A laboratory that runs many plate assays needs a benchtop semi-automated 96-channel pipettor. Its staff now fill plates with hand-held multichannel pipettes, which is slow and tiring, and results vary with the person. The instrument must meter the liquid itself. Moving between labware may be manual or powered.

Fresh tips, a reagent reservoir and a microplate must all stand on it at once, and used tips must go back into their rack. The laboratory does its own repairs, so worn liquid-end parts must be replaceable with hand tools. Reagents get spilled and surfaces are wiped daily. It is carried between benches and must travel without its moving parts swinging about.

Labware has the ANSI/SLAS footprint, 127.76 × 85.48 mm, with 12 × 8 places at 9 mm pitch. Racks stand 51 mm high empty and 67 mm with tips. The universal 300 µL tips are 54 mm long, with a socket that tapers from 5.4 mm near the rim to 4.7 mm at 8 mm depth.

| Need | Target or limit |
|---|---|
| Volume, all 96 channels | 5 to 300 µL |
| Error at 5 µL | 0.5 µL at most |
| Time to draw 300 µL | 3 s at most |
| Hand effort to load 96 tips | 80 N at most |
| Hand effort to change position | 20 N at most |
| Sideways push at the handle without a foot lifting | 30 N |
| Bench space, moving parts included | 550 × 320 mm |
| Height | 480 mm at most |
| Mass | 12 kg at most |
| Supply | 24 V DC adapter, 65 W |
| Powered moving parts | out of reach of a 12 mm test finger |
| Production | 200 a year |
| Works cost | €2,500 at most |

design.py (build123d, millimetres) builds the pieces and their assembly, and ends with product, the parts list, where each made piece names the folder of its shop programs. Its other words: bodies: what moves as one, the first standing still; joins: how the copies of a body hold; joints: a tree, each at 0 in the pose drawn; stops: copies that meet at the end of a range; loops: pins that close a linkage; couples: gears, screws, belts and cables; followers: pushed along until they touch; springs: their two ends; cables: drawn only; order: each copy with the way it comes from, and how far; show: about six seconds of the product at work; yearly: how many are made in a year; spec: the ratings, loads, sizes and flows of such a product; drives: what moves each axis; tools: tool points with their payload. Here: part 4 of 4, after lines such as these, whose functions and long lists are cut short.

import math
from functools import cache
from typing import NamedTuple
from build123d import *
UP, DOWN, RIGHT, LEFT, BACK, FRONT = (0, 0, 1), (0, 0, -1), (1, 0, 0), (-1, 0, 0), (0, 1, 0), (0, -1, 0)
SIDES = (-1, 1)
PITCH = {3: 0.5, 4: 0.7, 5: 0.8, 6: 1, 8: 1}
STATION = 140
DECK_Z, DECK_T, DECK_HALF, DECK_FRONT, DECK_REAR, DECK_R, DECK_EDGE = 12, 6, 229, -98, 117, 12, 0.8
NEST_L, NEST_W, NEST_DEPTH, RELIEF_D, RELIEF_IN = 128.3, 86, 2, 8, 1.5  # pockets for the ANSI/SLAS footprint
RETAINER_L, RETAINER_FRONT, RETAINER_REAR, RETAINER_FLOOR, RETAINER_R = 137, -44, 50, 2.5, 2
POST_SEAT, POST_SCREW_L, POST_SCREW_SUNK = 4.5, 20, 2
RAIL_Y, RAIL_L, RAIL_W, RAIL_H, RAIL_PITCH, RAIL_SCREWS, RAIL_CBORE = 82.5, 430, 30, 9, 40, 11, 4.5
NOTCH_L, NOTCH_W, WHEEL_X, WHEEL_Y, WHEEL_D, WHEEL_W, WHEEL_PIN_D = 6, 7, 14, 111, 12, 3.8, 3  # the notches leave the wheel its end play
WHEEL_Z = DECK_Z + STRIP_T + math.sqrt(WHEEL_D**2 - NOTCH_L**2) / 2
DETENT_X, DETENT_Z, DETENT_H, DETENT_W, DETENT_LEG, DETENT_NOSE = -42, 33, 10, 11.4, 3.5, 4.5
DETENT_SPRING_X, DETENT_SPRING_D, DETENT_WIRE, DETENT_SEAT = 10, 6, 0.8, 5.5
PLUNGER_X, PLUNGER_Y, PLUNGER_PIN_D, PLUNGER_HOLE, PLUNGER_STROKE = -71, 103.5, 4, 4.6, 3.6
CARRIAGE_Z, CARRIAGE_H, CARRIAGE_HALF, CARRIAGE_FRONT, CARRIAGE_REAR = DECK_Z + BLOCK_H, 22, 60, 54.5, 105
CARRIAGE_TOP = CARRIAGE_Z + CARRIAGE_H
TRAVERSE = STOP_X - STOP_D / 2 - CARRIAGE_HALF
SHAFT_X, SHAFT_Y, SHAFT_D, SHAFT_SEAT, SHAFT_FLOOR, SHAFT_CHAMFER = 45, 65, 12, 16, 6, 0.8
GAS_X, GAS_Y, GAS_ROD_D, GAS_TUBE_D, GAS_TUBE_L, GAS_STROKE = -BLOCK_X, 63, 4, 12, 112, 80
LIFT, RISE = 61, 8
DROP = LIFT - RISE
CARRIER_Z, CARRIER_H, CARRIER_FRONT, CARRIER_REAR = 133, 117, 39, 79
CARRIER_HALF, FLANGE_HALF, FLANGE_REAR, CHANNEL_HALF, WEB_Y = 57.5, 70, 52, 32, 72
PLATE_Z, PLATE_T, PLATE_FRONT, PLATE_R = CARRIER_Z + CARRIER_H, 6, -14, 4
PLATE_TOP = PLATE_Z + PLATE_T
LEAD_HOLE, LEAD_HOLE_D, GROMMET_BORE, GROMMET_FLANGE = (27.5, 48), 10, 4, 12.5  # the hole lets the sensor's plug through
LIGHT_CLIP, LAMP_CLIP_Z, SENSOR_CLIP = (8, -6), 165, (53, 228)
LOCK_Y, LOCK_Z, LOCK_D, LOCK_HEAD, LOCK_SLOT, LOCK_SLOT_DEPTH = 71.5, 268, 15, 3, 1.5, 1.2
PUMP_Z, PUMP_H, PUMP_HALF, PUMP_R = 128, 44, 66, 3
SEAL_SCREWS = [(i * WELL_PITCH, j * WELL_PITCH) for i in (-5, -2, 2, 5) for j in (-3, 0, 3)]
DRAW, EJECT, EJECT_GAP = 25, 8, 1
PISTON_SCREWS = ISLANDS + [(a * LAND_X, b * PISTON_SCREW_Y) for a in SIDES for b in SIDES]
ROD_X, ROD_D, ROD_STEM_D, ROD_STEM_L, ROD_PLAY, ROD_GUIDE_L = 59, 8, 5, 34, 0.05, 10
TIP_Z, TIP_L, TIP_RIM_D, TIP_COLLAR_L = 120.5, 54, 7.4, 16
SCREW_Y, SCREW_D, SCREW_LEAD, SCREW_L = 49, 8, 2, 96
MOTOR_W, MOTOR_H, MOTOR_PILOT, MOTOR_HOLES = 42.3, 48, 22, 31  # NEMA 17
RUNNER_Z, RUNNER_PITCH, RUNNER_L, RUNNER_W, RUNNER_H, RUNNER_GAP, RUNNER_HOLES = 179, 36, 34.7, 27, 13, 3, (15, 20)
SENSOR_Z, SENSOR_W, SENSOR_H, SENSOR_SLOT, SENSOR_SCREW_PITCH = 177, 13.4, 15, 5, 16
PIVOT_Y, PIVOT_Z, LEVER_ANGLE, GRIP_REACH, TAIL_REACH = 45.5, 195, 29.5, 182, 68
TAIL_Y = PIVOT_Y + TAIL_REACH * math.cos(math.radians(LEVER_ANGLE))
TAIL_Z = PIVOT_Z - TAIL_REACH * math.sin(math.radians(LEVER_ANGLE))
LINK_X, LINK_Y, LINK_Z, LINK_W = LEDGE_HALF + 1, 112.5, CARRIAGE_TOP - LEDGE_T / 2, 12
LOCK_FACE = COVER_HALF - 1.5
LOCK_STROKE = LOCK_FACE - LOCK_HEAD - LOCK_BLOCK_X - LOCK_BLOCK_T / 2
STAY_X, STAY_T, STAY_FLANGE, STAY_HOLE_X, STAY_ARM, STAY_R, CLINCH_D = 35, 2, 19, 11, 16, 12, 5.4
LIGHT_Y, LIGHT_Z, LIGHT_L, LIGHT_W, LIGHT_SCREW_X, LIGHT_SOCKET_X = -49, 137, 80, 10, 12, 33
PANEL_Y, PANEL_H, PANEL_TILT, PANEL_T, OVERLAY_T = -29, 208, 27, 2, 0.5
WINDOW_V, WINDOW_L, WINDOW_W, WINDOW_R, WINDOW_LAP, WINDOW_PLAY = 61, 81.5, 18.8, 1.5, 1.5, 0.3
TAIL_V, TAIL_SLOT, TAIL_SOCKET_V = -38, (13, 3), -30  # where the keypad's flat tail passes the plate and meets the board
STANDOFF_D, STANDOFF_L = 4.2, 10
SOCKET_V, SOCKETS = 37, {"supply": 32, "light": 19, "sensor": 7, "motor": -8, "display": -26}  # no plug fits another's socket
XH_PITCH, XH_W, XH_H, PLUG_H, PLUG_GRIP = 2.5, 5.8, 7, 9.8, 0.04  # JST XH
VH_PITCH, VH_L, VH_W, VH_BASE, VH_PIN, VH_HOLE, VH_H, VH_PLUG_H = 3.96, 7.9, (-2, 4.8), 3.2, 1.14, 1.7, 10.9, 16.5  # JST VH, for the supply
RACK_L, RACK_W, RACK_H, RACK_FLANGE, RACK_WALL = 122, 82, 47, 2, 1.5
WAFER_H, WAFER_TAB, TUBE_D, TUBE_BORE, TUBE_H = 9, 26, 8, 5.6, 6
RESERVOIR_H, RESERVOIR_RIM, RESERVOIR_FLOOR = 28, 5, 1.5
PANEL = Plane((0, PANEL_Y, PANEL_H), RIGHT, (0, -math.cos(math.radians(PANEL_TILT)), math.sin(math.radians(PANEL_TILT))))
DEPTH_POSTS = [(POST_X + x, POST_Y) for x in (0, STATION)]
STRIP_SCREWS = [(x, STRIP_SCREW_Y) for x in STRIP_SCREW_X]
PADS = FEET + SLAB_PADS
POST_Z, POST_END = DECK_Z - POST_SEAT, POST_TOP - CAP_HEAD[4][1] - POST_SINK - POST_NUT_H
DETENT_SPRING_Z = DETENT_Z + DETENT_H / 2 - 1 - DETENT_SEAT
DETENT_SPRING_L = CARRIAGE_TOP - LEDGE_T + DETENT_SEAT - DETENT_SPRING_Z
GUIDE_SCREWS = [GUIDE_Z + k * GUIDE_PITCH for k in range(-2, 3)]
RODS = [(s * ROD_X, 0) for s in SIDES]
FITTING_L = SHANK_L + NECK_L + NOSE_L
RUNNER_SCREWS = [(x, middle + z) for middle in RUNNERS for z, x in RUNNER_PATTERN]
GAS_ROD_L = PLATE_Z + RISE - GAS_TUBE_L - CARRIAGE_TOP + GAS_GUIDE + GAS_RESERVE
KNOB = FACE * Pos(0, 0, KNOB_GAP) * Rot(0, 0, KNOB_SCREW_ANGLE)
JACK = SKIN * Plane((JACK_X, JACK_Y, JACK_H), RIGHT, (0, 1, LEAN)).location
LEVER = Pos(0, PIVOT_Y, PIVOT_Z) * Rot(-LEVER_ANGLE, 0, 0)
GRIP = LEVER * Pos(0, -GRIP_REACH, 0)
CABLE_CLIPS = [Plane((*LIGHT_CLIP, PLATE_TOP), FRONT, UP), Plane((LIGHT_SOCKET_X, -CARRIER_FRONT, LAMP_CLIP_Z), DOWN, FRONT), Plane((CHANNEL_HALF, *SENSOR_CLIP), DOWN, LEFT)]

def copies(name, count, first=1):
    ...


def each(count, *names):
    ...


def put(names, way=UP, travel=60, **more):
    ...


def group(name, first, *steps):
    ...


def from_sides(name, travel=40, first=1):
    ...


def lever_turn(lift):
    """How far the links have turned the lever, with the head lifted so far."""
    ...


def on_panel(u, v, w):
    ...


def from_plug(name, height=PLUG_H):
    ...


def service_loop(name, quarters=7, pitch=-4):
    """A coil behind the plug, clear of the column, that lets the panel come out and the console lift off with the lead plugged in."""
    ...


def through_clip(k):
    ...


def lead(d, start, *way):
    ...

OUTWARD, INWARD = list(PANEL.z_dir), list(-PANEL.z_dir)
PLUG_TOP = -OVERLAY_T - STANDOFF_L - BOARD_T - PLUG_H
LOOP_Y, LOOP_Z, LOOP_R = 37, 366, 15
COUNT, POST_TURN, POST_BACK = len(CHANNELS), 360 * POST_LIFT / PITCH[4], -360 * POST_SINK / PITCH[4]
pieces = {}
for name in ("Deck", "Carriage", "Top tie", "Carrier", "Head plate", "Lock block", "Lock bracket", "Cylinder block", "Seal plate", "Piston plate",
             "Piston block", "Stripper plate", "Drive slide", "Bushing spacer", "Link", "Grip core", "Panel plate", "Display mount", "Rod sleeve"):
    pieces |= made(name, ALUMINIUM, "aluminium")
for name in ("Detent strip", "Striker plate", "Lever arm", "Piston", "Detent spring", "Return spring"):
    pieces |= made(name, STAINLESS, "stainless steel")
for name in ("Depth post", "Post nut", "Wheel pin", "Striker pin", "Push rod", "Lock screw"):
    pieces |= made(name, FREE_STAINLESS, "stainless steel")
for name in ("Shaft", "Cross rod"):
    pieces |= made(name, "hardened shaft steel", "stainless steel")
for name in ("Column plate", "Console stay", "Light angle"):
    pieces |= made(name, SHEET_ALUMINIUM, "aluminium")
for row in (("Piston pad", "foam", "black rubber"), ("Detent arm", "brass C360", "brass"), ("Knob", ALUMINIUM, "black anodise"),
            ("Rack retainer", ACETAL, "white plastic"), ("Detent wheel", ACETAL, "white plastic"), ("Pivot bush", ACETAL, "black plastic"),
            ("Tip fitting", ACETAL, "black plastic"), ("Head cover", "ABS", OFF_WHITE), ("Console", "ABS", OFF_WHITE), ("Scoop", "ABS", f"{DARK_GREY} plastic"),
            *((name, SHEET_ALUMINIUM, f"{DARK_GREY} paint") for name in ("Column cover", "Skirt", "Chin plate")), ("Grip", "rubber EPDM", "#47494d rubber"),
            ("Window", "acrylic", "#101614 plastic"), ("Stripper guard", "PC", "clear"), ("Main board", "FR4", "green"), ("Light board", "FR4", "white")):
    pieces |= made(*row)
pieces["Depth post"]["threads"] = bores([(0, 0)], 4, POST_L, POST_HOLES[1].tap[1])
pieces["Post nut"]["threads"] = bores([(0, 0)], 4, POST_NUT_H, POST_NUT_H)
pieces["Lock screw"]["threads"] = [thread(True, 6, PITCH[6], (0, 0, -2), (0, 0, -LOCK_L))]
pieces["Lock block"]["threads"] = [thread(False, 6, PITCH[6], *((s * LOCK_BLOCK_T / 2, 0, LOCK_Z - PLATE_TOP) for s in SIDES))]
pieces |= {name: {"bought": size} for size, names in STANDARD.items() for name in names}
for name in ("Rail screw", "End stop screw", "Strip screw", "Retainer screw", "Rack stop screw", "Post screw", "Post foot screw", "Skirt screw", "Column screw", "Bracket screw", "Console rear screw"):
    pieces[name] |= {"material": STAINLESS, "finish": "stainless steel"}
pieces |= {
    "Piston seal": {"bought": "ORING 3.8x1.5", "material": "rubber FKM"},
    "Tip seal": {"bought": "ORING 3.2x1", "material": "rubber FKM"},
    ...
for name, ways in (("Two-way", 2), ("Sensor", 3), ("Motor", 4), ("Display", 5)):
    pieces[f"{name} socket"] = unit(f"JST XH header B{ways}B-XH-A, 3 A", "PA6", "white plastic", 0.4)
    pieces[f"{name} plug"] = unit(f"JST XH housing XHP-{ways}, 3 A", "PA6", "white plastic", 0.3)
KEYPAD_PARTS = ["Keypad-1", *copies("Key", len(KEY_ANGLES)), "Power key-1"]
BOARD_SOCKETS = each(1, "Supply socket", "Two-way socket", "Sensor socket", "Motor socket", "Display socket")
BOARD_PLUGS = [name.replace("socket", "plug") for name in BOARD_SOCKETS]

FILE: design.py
bodies = {
    "frame": ["Deck-1"],
    "column": [*each(1, "Carriage", "Top tie", "Column plate", "Column cover", "Skirt", "Detent pivot", "Detent spring", "Lock bracket", "Plunger body", "Gas spring rod"),
               *each(2, "Traverse block", "Shaft", "Top bumper", "Skirt screw", "Column screw", "Lid screw", "Bracket screw", "Link pivot"),
               *copies("Block screw", 8), *copies("Shaft screw", 4), *copies("Column plate screw", 5)],
    "head": [*each(1, "Carrier", "Striker plate", "Striker pin", "Head plate", "Grommet", "Piston buffer", "Lock block", "Lock friction screw", "Lift stop screw", "Gas spring tube", "Gas spring screw", "Motor stator", "Guide rail", "Home sensor",
                   "Cylinder block", "Seal plate", "Stripper guard", "Head cover", "Light angle", "Light board", "Scoop", "Console", "Chin plate", "Supply jack", "Jack nut", "Panel plate",
                   "Window", "Main board", "Display", "Encoder body"),
             *each(2, "Bushing spacer", "Lock block screw", "Sensor screw", "Pump dowel", "Return spring", "Light screw", "Angle screw", "Scoop screw", "Console screw", "Lever pivot", "Display mount", "Mount screw",
                   "Console stay", "Stay nut", "Console rear screw"),
             *each(4, "Ball bushing", "Striker screw", "Head plate screw", "Motor screw", "Stay screw", "Pump screw", "Guard screw", "Cover screw", "Chin screw", "Panel screw", "Standoff", "Board screw", "Display screw"),
             *copies("Insert", 8), *copies("Cable clip", len(CABLE_CLIPS)), *copies("Seal plate screw", len(SEAL_SCREWS)), *each(COUNT, "Tip fitting", "Tip seal", "Piston seal"),
             *copies("Guide screw", len(GUIDE_SCREWS)), *KEYPAD_PARTS, *BOARD_SOCKETS, *BOARD_PLUGS, "Two-way socket-2", "Two-way plug-2"],
    "pistons": [*each(1, "Piston plate", "Piston pad", "Piston block", "Drive slide", "Lead nut"), *each(2, "Guide block", "Nut screw", "Slide dowel", "Piston dowel"), *copies("Slide screw", 4),
                *copies("Runner screw", len(RUNNER_SCREWS)), *copies("Piston block screw", len(PISTON_SCREWS)), *copies("Piston", COUNT)],
    "rotor": ["Motor rotor-1"],
    "ejector": ["Stripper plate-1", *each(2, "Push rod", "Stripper screw")],
    "tips": copies("Tip", COUNT),
    "lever": [*each(1, "Grip core", "Grip"), *copies("Lever arm", 2), *each(4, "Pivot bush", "Grip screw")],
    "cross rod": [*each(1, "Cross rod", "Rod sleeve"), *copies("Rod clip", 2)],
    "left link": ["Link-1", *copies("Pivot bush", 2, 5)], "right link": ["Link-2", *copies("Pivot bush", 2, 7)],
    "detent arm": ["Detent arm-1", "Wheel pin-1"], "detent wheel": ["Detent wheel-1"],
    "knob": ["Knob-1", "Knob screw-1", "Encoder shaft-1"], "plunger": ["Plunger pin-1"], "lock screw": ["Lock screw-1"],
    **{f"{side} post": [f"Post screw-{k}"] for k, side in enumerate(("middle", "right"), 1)},
    **{f"{side} nut": [f"Post nut-{k}"] for k, side in enumerate(("middle", "right"), 1)}}

joins = [*([name, "Cylinder block-1", "press"] for name in copies("Tip fitting", COUNT) + copies("Pump dowel", 2)),
         *([name, "Piston plate-1", "press"] for name in copies("Piston dowel", 2)), *([name, "Drive slide-1", "press"] for name in copies("Slide dowel", 2)),
         *([f"Stay nut-{k}", f"Console stay-{k}", "press"] for k in (1, 2)),
         *([f"Cable clip-{k}", seat, "glue"] for k, seat in enumerate(("Head plate-1", "Cylinder block-1", "Carrier-1"), 1)),
         *([f"Top bumper-{k}", f"Shaft-{k}", "press"] for k in (1, 2)),
         *([name, "Deck-1", "glue"] for name in copies("Foot pad", len(PADS))),
         *([name, "Panel plate-1", "press"] for name in copies("Standoff", 4)),
         *([name, "Console-1", "press"] for name in copies("Insert", 8)),
         *([name, each(2, "Lever arm", "Link")[k // 2], "press"] for k, name in enumerate(copies("Pivot bush", 8))),
         *([name, "Cross rod-1", "snap"] for name in copies("Rod clip", 2)),
         *(["Grip-1", name, "overmould"] for name in ("Grip core-1", "Lever arm-1", "Lever arm-2")),
         *([name, "Main board-1", "solder"] for name in (*BOARD_SOCKETS, "Encoder body-1")), ["Two-way socket-2", "Light board-1", "solder"],
         *([name, name.replace("plug", "socket"), "press"] for name in (*BOARD_PLUGS, "Two-way plug-2")),
         ["Wheel pin-1", "Detent arm-1", "press"], ["Striker pin-1", "Striker plate-1", "press"], ["Piston buffer-1", "Head plate-1", "glue"], ["Grommet-1", "Head plate-1", "press"],
         ["Keypad-1", "Panel plate-1", "glue"], ["Window-1", "Keypad-1", "glue"],
         ["Tip rack-1", "Rack retainer-1", "rests"], ["Rack wafer-1", "Tip rack-1", "rests"], ["Reservoir-1", "Deck-1", "rests"],
         ["Microplate-1", "Deck-1", "rests"]]

joints = [
    {"name": "traverse", "type": "slide", "on": "frame", "moves": "column", "at": [0, RAIL_Y, DECK_Z], "axis": RIGHT, "range": [-TRAVERSE, TRAVERSE]},
    # Lift and lever end on the depth posts here; at the left station they go 8 mm and 7 degrees further, onto the stop screw
    {"name": "lift", "type": "slide", "on": "column", "moves": "head", "at": [0, SHAFT_Y, CARRIER_Z], "axis": UP, "range": [-DROP, RISE]},
    {"name": "lever", "type": "hinge", "on": "head", "moves": "lever", "at": [0, PIVOT_Y, PIVOT_Z], "axis": RIGHT, "range": [lever_turn(RISE), lever_turn(-DROP)]},
    {"name": "cross rod", "type": "hinge", "on": "lever", "moves": "cross rod", "at": [0, TAIL_Y, TAIL_Z], "axis": RIGHT},
    *({"name": f"{side} link", "type": "hinge", "on": "column", "moves": f"{side} link", "at": [s * LINK_X, LINK_Y, LINK_Z], "axis": RIGHT} for s, side in zip(SIDES, ("left", "right"))),
    {"name": "pistons", "type": "slide", "on": "head", "moves": "pistons", "at": [0, WEB_Y, RUNNER_Z], "axis": UP, "range": [-EJECT - EJECT_GAP, DRAW]},
    {"name": "rotor", "type": "hinge", "on": "head", "moves": "rotor", "at": [0, SCREW_Y, PLATE_TOP], "axis": UP},
    {"name": "ejector", "type": "slide", "on": "head", "moves": "ejector", "at": [0, 0, PUMP_Z], "axis": UP, "range": [-EJECT, 0]},
    {"name": "tips", "type": "slide", "on": "head", "moves": "tips", "at": [0, 0, TIP_Z], "axis": DOWN, "range": [0, EJECT], "comes_out": True, "holds_by": ["Tip-1", "Tip seal-1"]},
    {"name": "detent", "type": "hinge", "on": "column", "moves": "detent arm", "at": [DETENT_X, WHEEL_Y, DETENT_Z], "axis": FRONT, "range": [0, 1]},
    {"name": "detent wheel", "type": "hinge", "on": "detent arm", "moves": "detent wheel", "at": [WHEEL_X, WHEEL_Y, WHEEL_Z], "axis": BACK},
    {"name": "knob", "type": "hinge", "on": "head", "moves": "knob", "at": on_panel(0, 0, 0), "axis": OUTWARD},
    {"name": "traverse lock", "type": "slide", "on": "column", "moves": "plunger", "at": [PLUNGER_X, PLUNGER_Y, CARRIAGE_Z], "axis": UP, "range": [-PLUNGER_STROKE, 0], "holds_by": ["Plunger pin-1", "Plunger body-1"]},
    {"name": "lift lock", "type": "screw", "on": "head", "moves": "lock screw", "at": [LOCK_FACE, LOCK_Y, LOCK_Z], "axis": LEFT, "pitch": PITCH[6], "range": [0, 360 * LOCK_STROKE / PITCH[6]], "after": {"lift": RISE},
     "holds_by": ["Lock friction screw-1", "Lock screw-1"]},
    # With its nut run back, a stop screw goes down until the tips are 0.5 over the reservoir's floor; POST_LIFT up, 7 mm of thread still hold; turned on, it comes out
    *({"name": f"{side} post", "type": "screw", "on": "frame", "moves": f"{side} post", "at": [x, y, POST_END], "axis": UP, "pitch": PITCH[4], "range": [POST_BACK, 360 * POST_SCREW_L / PITCH[4]],
       "after": {f"{side} nut": POST_BACK}, "comes_out": True, "holds_by": [f"Post nut-{k}", f"Depth post-{k}"]} for k, side, (x, y) in zip((1, 2), ("middle", "right"), DEPTH_POSTS)),
    *({"name": f"{side} nut", "type": "screw", "on": f"{side} post", "moves": f"{side} nut", "at": [x, y, POST_END], "axis": DOWN, "pitch": PITCH[4], "range": [POST_BACK, POST_TURN], "after": {f"{side} post": POST_TURN}}
      for side, (x, y) in zip(("middle", "right"), DEPTH_POSTS))]

# Screws that join metal to metal are set with threadlocker, all but those that are turned in use
order = [
    {"put": ["Deck-1"]}, put(copies("Foot pad", len(PADS)), DOWN, 10),
    put("Traverse rail-1"), put(copies("Rail screw", RAIL_SCREWS)), put("Detent strip-1"), put(copies("Strip screw", len(STRIP_SCREWS))),
    put("Traverse block-1", LEFT, 260), put("Traverse block-2", RIGHT, 260), put(copies("End stop", 2)), put(copies("End stop screw", 2)),
    put("Rack retainer-1"), put(each(2, "Retainer screw", "Rack stop screw")),
    put(copies("Depth post", 2)), put(copies("Post foot screw", 2), DOWN),
    *(step for k in (1, 2) for step in (group(f"depth stop {k}", f"Post screw-{k}", put(f"Post nut-{k}", DOWN, 25)), put(f"@depth stop {k}"))),
    group("detent", "Detent arm-1", put("Detent wheel-1", FRONT, 20), put("Wheel pin-1", FRONT, 20), put("Detent spring-1", UP, 20)),
    group("carriage", "Carriage-1", put(copies("Shaft", 2)), put(copies("Shaft screw", 2), DOWN), put("@detent", DOWN), put("Detent pivot-1", BACK)),
    put("@carriage"), put(copies("Block screw", 8), UP, 260), put(["Gas spring rod-1", "Gas spring tube-1"], UP, 240),
    group("pistons", "Piston plate-1", put(copies("Piston dowel", 2), UP, 20), put(copies("Piston", COUNT)), put("Piston pad-1"), put("Piston block-1"), put(copies("Piston block screw", len(PISTON_SCREWS)))),
    # The tip seals are rolled into their grooves over a cone; piston seals and pistons go in with a film of PTFE grease
    group("pump", "Cylinder block-1", put(copies("Tip fitting", COUNT), DOWN, 20), put(copies("Tip seal", COUNT), DOWN, 10), put(copies("Piston seal", COUNT), UP, 10), put("Seal plate-1"),
          put(copies("Seal plate screw", len(SEAL_SCREWS))), put(copies("Return spring", 2)), put(copies("Push rod", 2)), put("Stripper plate-1", DOWN),
          put(copies("Stripper screw", 2), DOWN), put("Stripper guard-1", DOWN), put(copies("Guard screw", 2), LEFT), put(copies("Guard screw", 2, 3), RIGHT),
          put(copies("Pump dowel", 2), BACK), put("Cable clip-2", FRONT, 10), put("@pistons")),
    group("slide", "Drive slide-1", put(copies("Slide dowel", 2), FRONT, 20), put("Lead nut-1"), put(copies("Nut screw", 2))),
    group("drive", "Head plate-1", put("Piston buffer-1", DOWN, 10), put("Cable clip-1", UP, 10), put(["Motor stator-1", "Motor rotor-1"], UP, 110), put(copies("Motor screw", 4), DOWN, 110), put("Lock block-1"), put(copies("Lock block screw", 2), DOWN)),
    group("striker", "Striker plate-1", put("Striker pin-1", DOWN, 10)),
    # The rail is screwed down against the carrier's ridge and the slide with its lip against the blocks; from there on, dowels put the pistons over their bores
    group("head", "Carrier-1", put("Cable clip-3", LEFT, 10), put("Guide rail-1", FRONT), put(copies("Guide screw", len(GUIDE_SCREWS)), FRONT), put(copies("Guide block", 2), UP, 120), put("Home sensor-1", FRONT),
          put(copies("Sensor screw", 2), FRONT), put("@slide", FRONT), put(copies("Runner screw", len(RUNNER_SCREWS)), FRONT),
          put(copies("Ball bushing", 2), DOWN), put("@striker", DOWN), put(copies("Striker screw", 4), DOWN), put(copies("Bushing spacer", 2), UP, 100), put(copies("Ball bushing", 2, 3)),
          put("@pump", FRONT), put(copies("Pump screw", 4), BACK), put(copies("Slide screw", 4), FRONT, 100), put("@drive", UP, 110), put(copies("Head plate screw", 4)),
          # The sensor's plug is passed up through the head plate before the split grommet closes round its lead
          put("Grommet-1", UP, 10)),
    put("@head", UP, 170), put("Gas spring screw-1"), put(copies("Top bumper", 2)), put("Top tie-1"), put(copies("Shaft screw", 2, 3)),
    put("Column plate-1", BACK), put(copies("Column plate screw", 3), UP, 240), put(copies("Column plate screw", 2, 4), BACK), put("Lift stop screw-1", BACK),
    group("left link", "Link-1", put(copies("Pivot bush", 2, 5), RIGHT, 10)), group("right link", "Link-2", put(copies("Pivot bush", 2, 7), LEFT, 10)),
    put("@left link", LEFT), put("@right link", RIGHT), *from_sides("Link pivot"),
    group("lamps", "Light board-1", put("Two-way socket-2", UP, 10), put("Two-way plug-2", UP, 10)),
    group("light", "Light angle-1", put("@lamps", DOWN), put(copies("Light screw", 2), DOWN)), put("@light", FRONT), put(copies("Angle screw", 2), FRONT),
    put("Head cover-1", UP, 190), put(copies("Cover screw", 4)), put("Lock screw-1", RIGHT), put("Lock friction screw-1"),
    group("lever", "Grip core-1", *from_sides("Lever arm"), put(copies("Grip screw", 2), LEFT), put(copies("Grip screw", 2, 3), RIGHT), put("Grip-1", FRONT),
          put(copies("Pivot bush", 2), LEFT, 10), put(copies("Pivot bush", 2, 3), RIGHT, 10)),
    put("@lever", FRONT, 220), *from_sides("Lever pivot"), put("Rod sleeve-1", BACK), put("Cross rod-1", RIGHT, 180),
    put(copies("Rod clip", 2), LEVER.y_axis.direction * -1, 20),
    put("Column cover-1", BACK, 80), put(copies("Lid screw", 2)), put("Skirt-1", BACK, 80), *from_sides("Skirt screw"), put(copies("Column screw", 2), BACK),
    group("lock", "Lock bracket-1", put(["Plunger body-1", "Plunger pin-1"])), put("@lock", LEFT), put(copies("Bracket screw", 2), LEFT),
    put("Scoop-1"), put(copies("Scoop screw", 2), UP, 130),
    *(step for k in (1, 2) for step in (group(f"stay {k}", f"Console stay-{k}", put(f"Stay nut-{k}", FRONT, 10)), put(f"@stay {k}", UP, 120))), put(copies("Stay screw", 4), UP, 120),
    group("display", "Display-1", put(copies("Display mount", 2), OUTWARD, 15), put(copies("Display screw", 4), INWARD, 15)),
    group("console", "Console-1", put(copies("Insert", 4), DOWN, 20), put(copies("Insert", 4, 5), OUTWARD, 20), put("Supply jack-1", JACK.z_axis.direction),
          put("Jack nut-1", -JACK.z_axis.direction, 15), put("@display", DOWN, 130), put(copies("Mount screw", 2), OUTWARD, 20), put("Chin plate-1", DOWN), put(copies("Chin screw", 4), DOWN)),
    put("@console", UP, 130), put(copies("Console screw", 2), UP, 170), put(copies("Console rear screw", 2), BACK, 20),
    # The leads are drawn out of the console's window on their service loops, and plugged into the board in front of it
    group("board", "Main board-1", put(BOARD_SOCKETS, INWARD, 15), put(["Encoder body-1", "Encoder shaft-1"], OUTWARD, 15), put(BOARD_PLUGS, INWARD, 15)),
    group("panel", "Panel plate-1", put(copies("Standoff", 4), OUTWARD, 15), put("@board", INWARD, 30), put(copies("Board screw", 4), INWARD, 30)),
    put("@panel", OUTWARD), put(copies("Panel screw", 4), OUTWARD),
    # The keypad hangs on its tail while the panel is screwed in, and is then peeled and stuck down
    {"group": "keypad", "steps": [{"put": KEYPAD_PARTS}, put("Window-1", INWARD, 10)]}, put("@keypad", OUTWARD), put("Knob-1", OUTWARD), put("Knob screw-1", KNOB.x_axis.direction),
    put("Tip rack-1", FRONT, 110), put("Rack wafer-1"), put("Reservoir-1", UP, 5), put("Microplate-1"),
    put(copies("Tip", COUNT), DOWN, 25)]

DIP = TIP_Z - TIP_L - (DECK_Z - NEST_DEPTH + RESERVOIR_H / 2)
RETURN = TIP_Z - TIP_COLLAR_L - EJECT - (DECK_Z + RETAINER_FLOOR + RACK_H - 2 + TUBE_H)

product = {
    "name": "Semi-automated 96-channel benchtop pipettor",
    "yearly": 200,
    "pieces": pieces, "bodies": bodies, "joins": joins, "joints": joints, "order": order,
    "stops": [{"joint": "traverse", "at": s * TRAVERSE, "between": ["Carriage-1", f"End stop-{k}"]} for k, s in enumerate(SIDES, 1)]
    + [{"joint": "lift", "at": RISE, "between": ["Head plate-1", "Top bumper-1"]}, {"joint": "lift", "at": -DROP, "between": ["Striker pin-1", "Post screw-1"]},
       {"joint": "pistons", "at": DRAW, "between": ["Piston block-1", "Piston buffer-1"]}],
    "loops": [{"between": [f"{side} link", "cross rod"], "at": [s * LINK_X, TAIL_Y, TAIL_Z], "axis": RIGHT} for s, side in zip(SIDES, ("left", "right"))],
    "couples": [{"follows": "rotor", "drive": "pistons", "ratio": -360 / SCREW_LEAD, "between": ["Motor rotor-1", "Lead nut-1"]}],
    "followers": [{"joint": "ejector", "between": ["Push rod-1", "Piston plate-1"], "toward": 1},
                  {"joint": "detent", "between": ["Detent wheel-1", "Detent strip-1"], "toward": -1}],
    "springs": [{"copy": "Gas spring rod-1", "from": ["column", [GAS_X, GAS_Y, CARRIAGE_TOP]], "to": ["head", [GAS_X, GAS_Y, CARRIAGE_TOP + GAS_ROD_L]]},
                {"copy": "Detent spring-1", "from": ["detent arm", [DETENT_SPRING_X, WHEEL_Y, DETENT_SPRING_Z]], "to": ["column", [DETENT_SPRING_X, WHEEL_Y, DETENT_SPRING_Z + DETENT_SPRING_L]]},
                *({"copy": f"Return spring-{k}", "from": ["head", [x, y, PUMP_Z + ROD_GUIDE_L]], "to": ["ejector", [x, y, PUMP_Z + ROD_STEM_L]]} for k, (x, y) in enumerate(RODS, 1))],
    # 0.45 N m on a 2 mm lead at 35 % efficiency gives 495 N at a standstill. The seals take about 100 N, twice that to break away;
    # ejection takes 200 N: the seals, 80 N for the tips, which start 32 at a time, and the return springs
    "drives": [{"joint": "pistons", "by": ["Motor stator-1", "Motor rotor-1"], "rated": 300, "peak": 450, "speed": 12}],
    "tools": [{"on": "Cylinder block-1", "at": [0, 0, PUMP_Z - FITTING_L], "payload_kg": 0.07}],
    # 24 V, 2.7 A: external adapter, rear jack, two-core lead to J1 of the main board (JST VH, like no other socket), 2 A fuse F1.
    #   Stepper, 1.5 A rms a phase while it moves and 0.35 A at rest: driver U2, four-core lead from J5. U2 reports its faults to U1,
    #   and the power key puts it to sleep through D3.
    # 5 V, 0.4 A: converter U3 on the main board.
    #   Display: serial lines of U1, five-core lead from J4.  Home sensor: an input of U1, three-core lead from J3.
    #   Tip lights: dimmer Q1, two-core lead from J2 to the light board.  Keys: inputs of U1, flat tail to J6.
    #   Encoder and beeper sit on the main board.
    # These leads stay inside the head, so none crosses a joint; the adapter's own lead hangs free from the jack.
    "cables": [
        lead(3, from_plug("supply", VH_PLUG_H), *service_loop("supply", 5, 4), ((STAY_X / 2, 70, LOOP_Z + LOOP_R), (-1, 0.6, 0)), ((JACK * Pos(0, 0, -13)).position, BACK)),
        lead(3.5, from_plug("motor"), *service_loop("motor", pitch=-5), ((0, SCREW_Y - MOTOR_W / 2 - 3, PLATE_TOP + MOTOR_H - 2), DOWN)),
        lead(2.5, from_plug("sensor"), *service_loop("sensor"), ((12, 42, 332), (0.5, 0.3, -1)), ((*LEAD_HOLE, PLATE_TOP + MOTOR_H), DOWN), ((*LEAD_HOLE, PLATE_Z - 2), DOWN),
             *through_clip(2), ((LEAD_HOLE[0], WEB_Y - 10, SENSOR_Z + 20), DOWN), ((LEAD_HOLE[0], WEB_Y - 10, SENSOR_Z + 3), DOWN)),
        lead(2, from_plug("light"), *service_loop("light"), ((12, 16, 325), DOWN), ((LIGHT_CLIP[0], 15, 278), DOWN), *through_clip(0), ((12, -36, 254), (0.2, -1, -0.7)), ((22, -46, 228), (0.2, 0, -1)),
             *through_clip(1), ((LIGHT_SOCKET_X, LIGHT_Y, LIGHT_Z + PLUG_H), DOWN)),
        lead(2, from_plug("display"), (on_panel(SOCKETS["display"], (SOCKET_V + WINDOW_V) / 2, PLUG_TOP - 32), PANEL.y_dir), (on_panel(SOCKETS["display"], WINDOW_V, PLUG_TOP), OUTWARD)),
        lead(0.3, ["head", on_panel(0, TAIL_V, -OVERLAY_T), INWARD], (on_panel(0, TAIL_V, -STANDOFF_L), INWARD), (on_panel(0, TAIL_SOCKET_V - 4, PLUG_TOP + PLUG_H - 1), PANEL.y_dir))],
    "show": [{"light": True, "seconds": 0.1}, {"move": {"lift": -DIP, "knob": 180}, "seconds": 0.7}, {"move": {"pistons": DRAW - 1}, "seconds": 0.9},
             {"move": {"lift": 0}, "seconds": 0.6}, {"move": {"traverse": STATION}, "seconds": 0.7}, {"move": {"lift": 3 - DROP}, "seconds": 0.7},
             {"move": {"pistons": 0}, "seconds": 0.8}, {"move": {"lift": RISE}, "seconds": 0.6}, {"move": {"traverse": -STATION}, "seconds": 1.4},
             {"move": {"lift": -RETURN}, "seconds": 0.5}, {"move": {"pistons": -EJECT - EJECT_GAP, "tips": EJECT}, "seconds": 0.5}],
    "spec": {"grams": 10000, "size": [2 * DECK_HALF, None, 422], "volts": 24, "watts": 65,
             "loads": [{"on": "Grip-1", "newtons": 80, "way": DOWN, "at": list(GRIP.position)}]}}
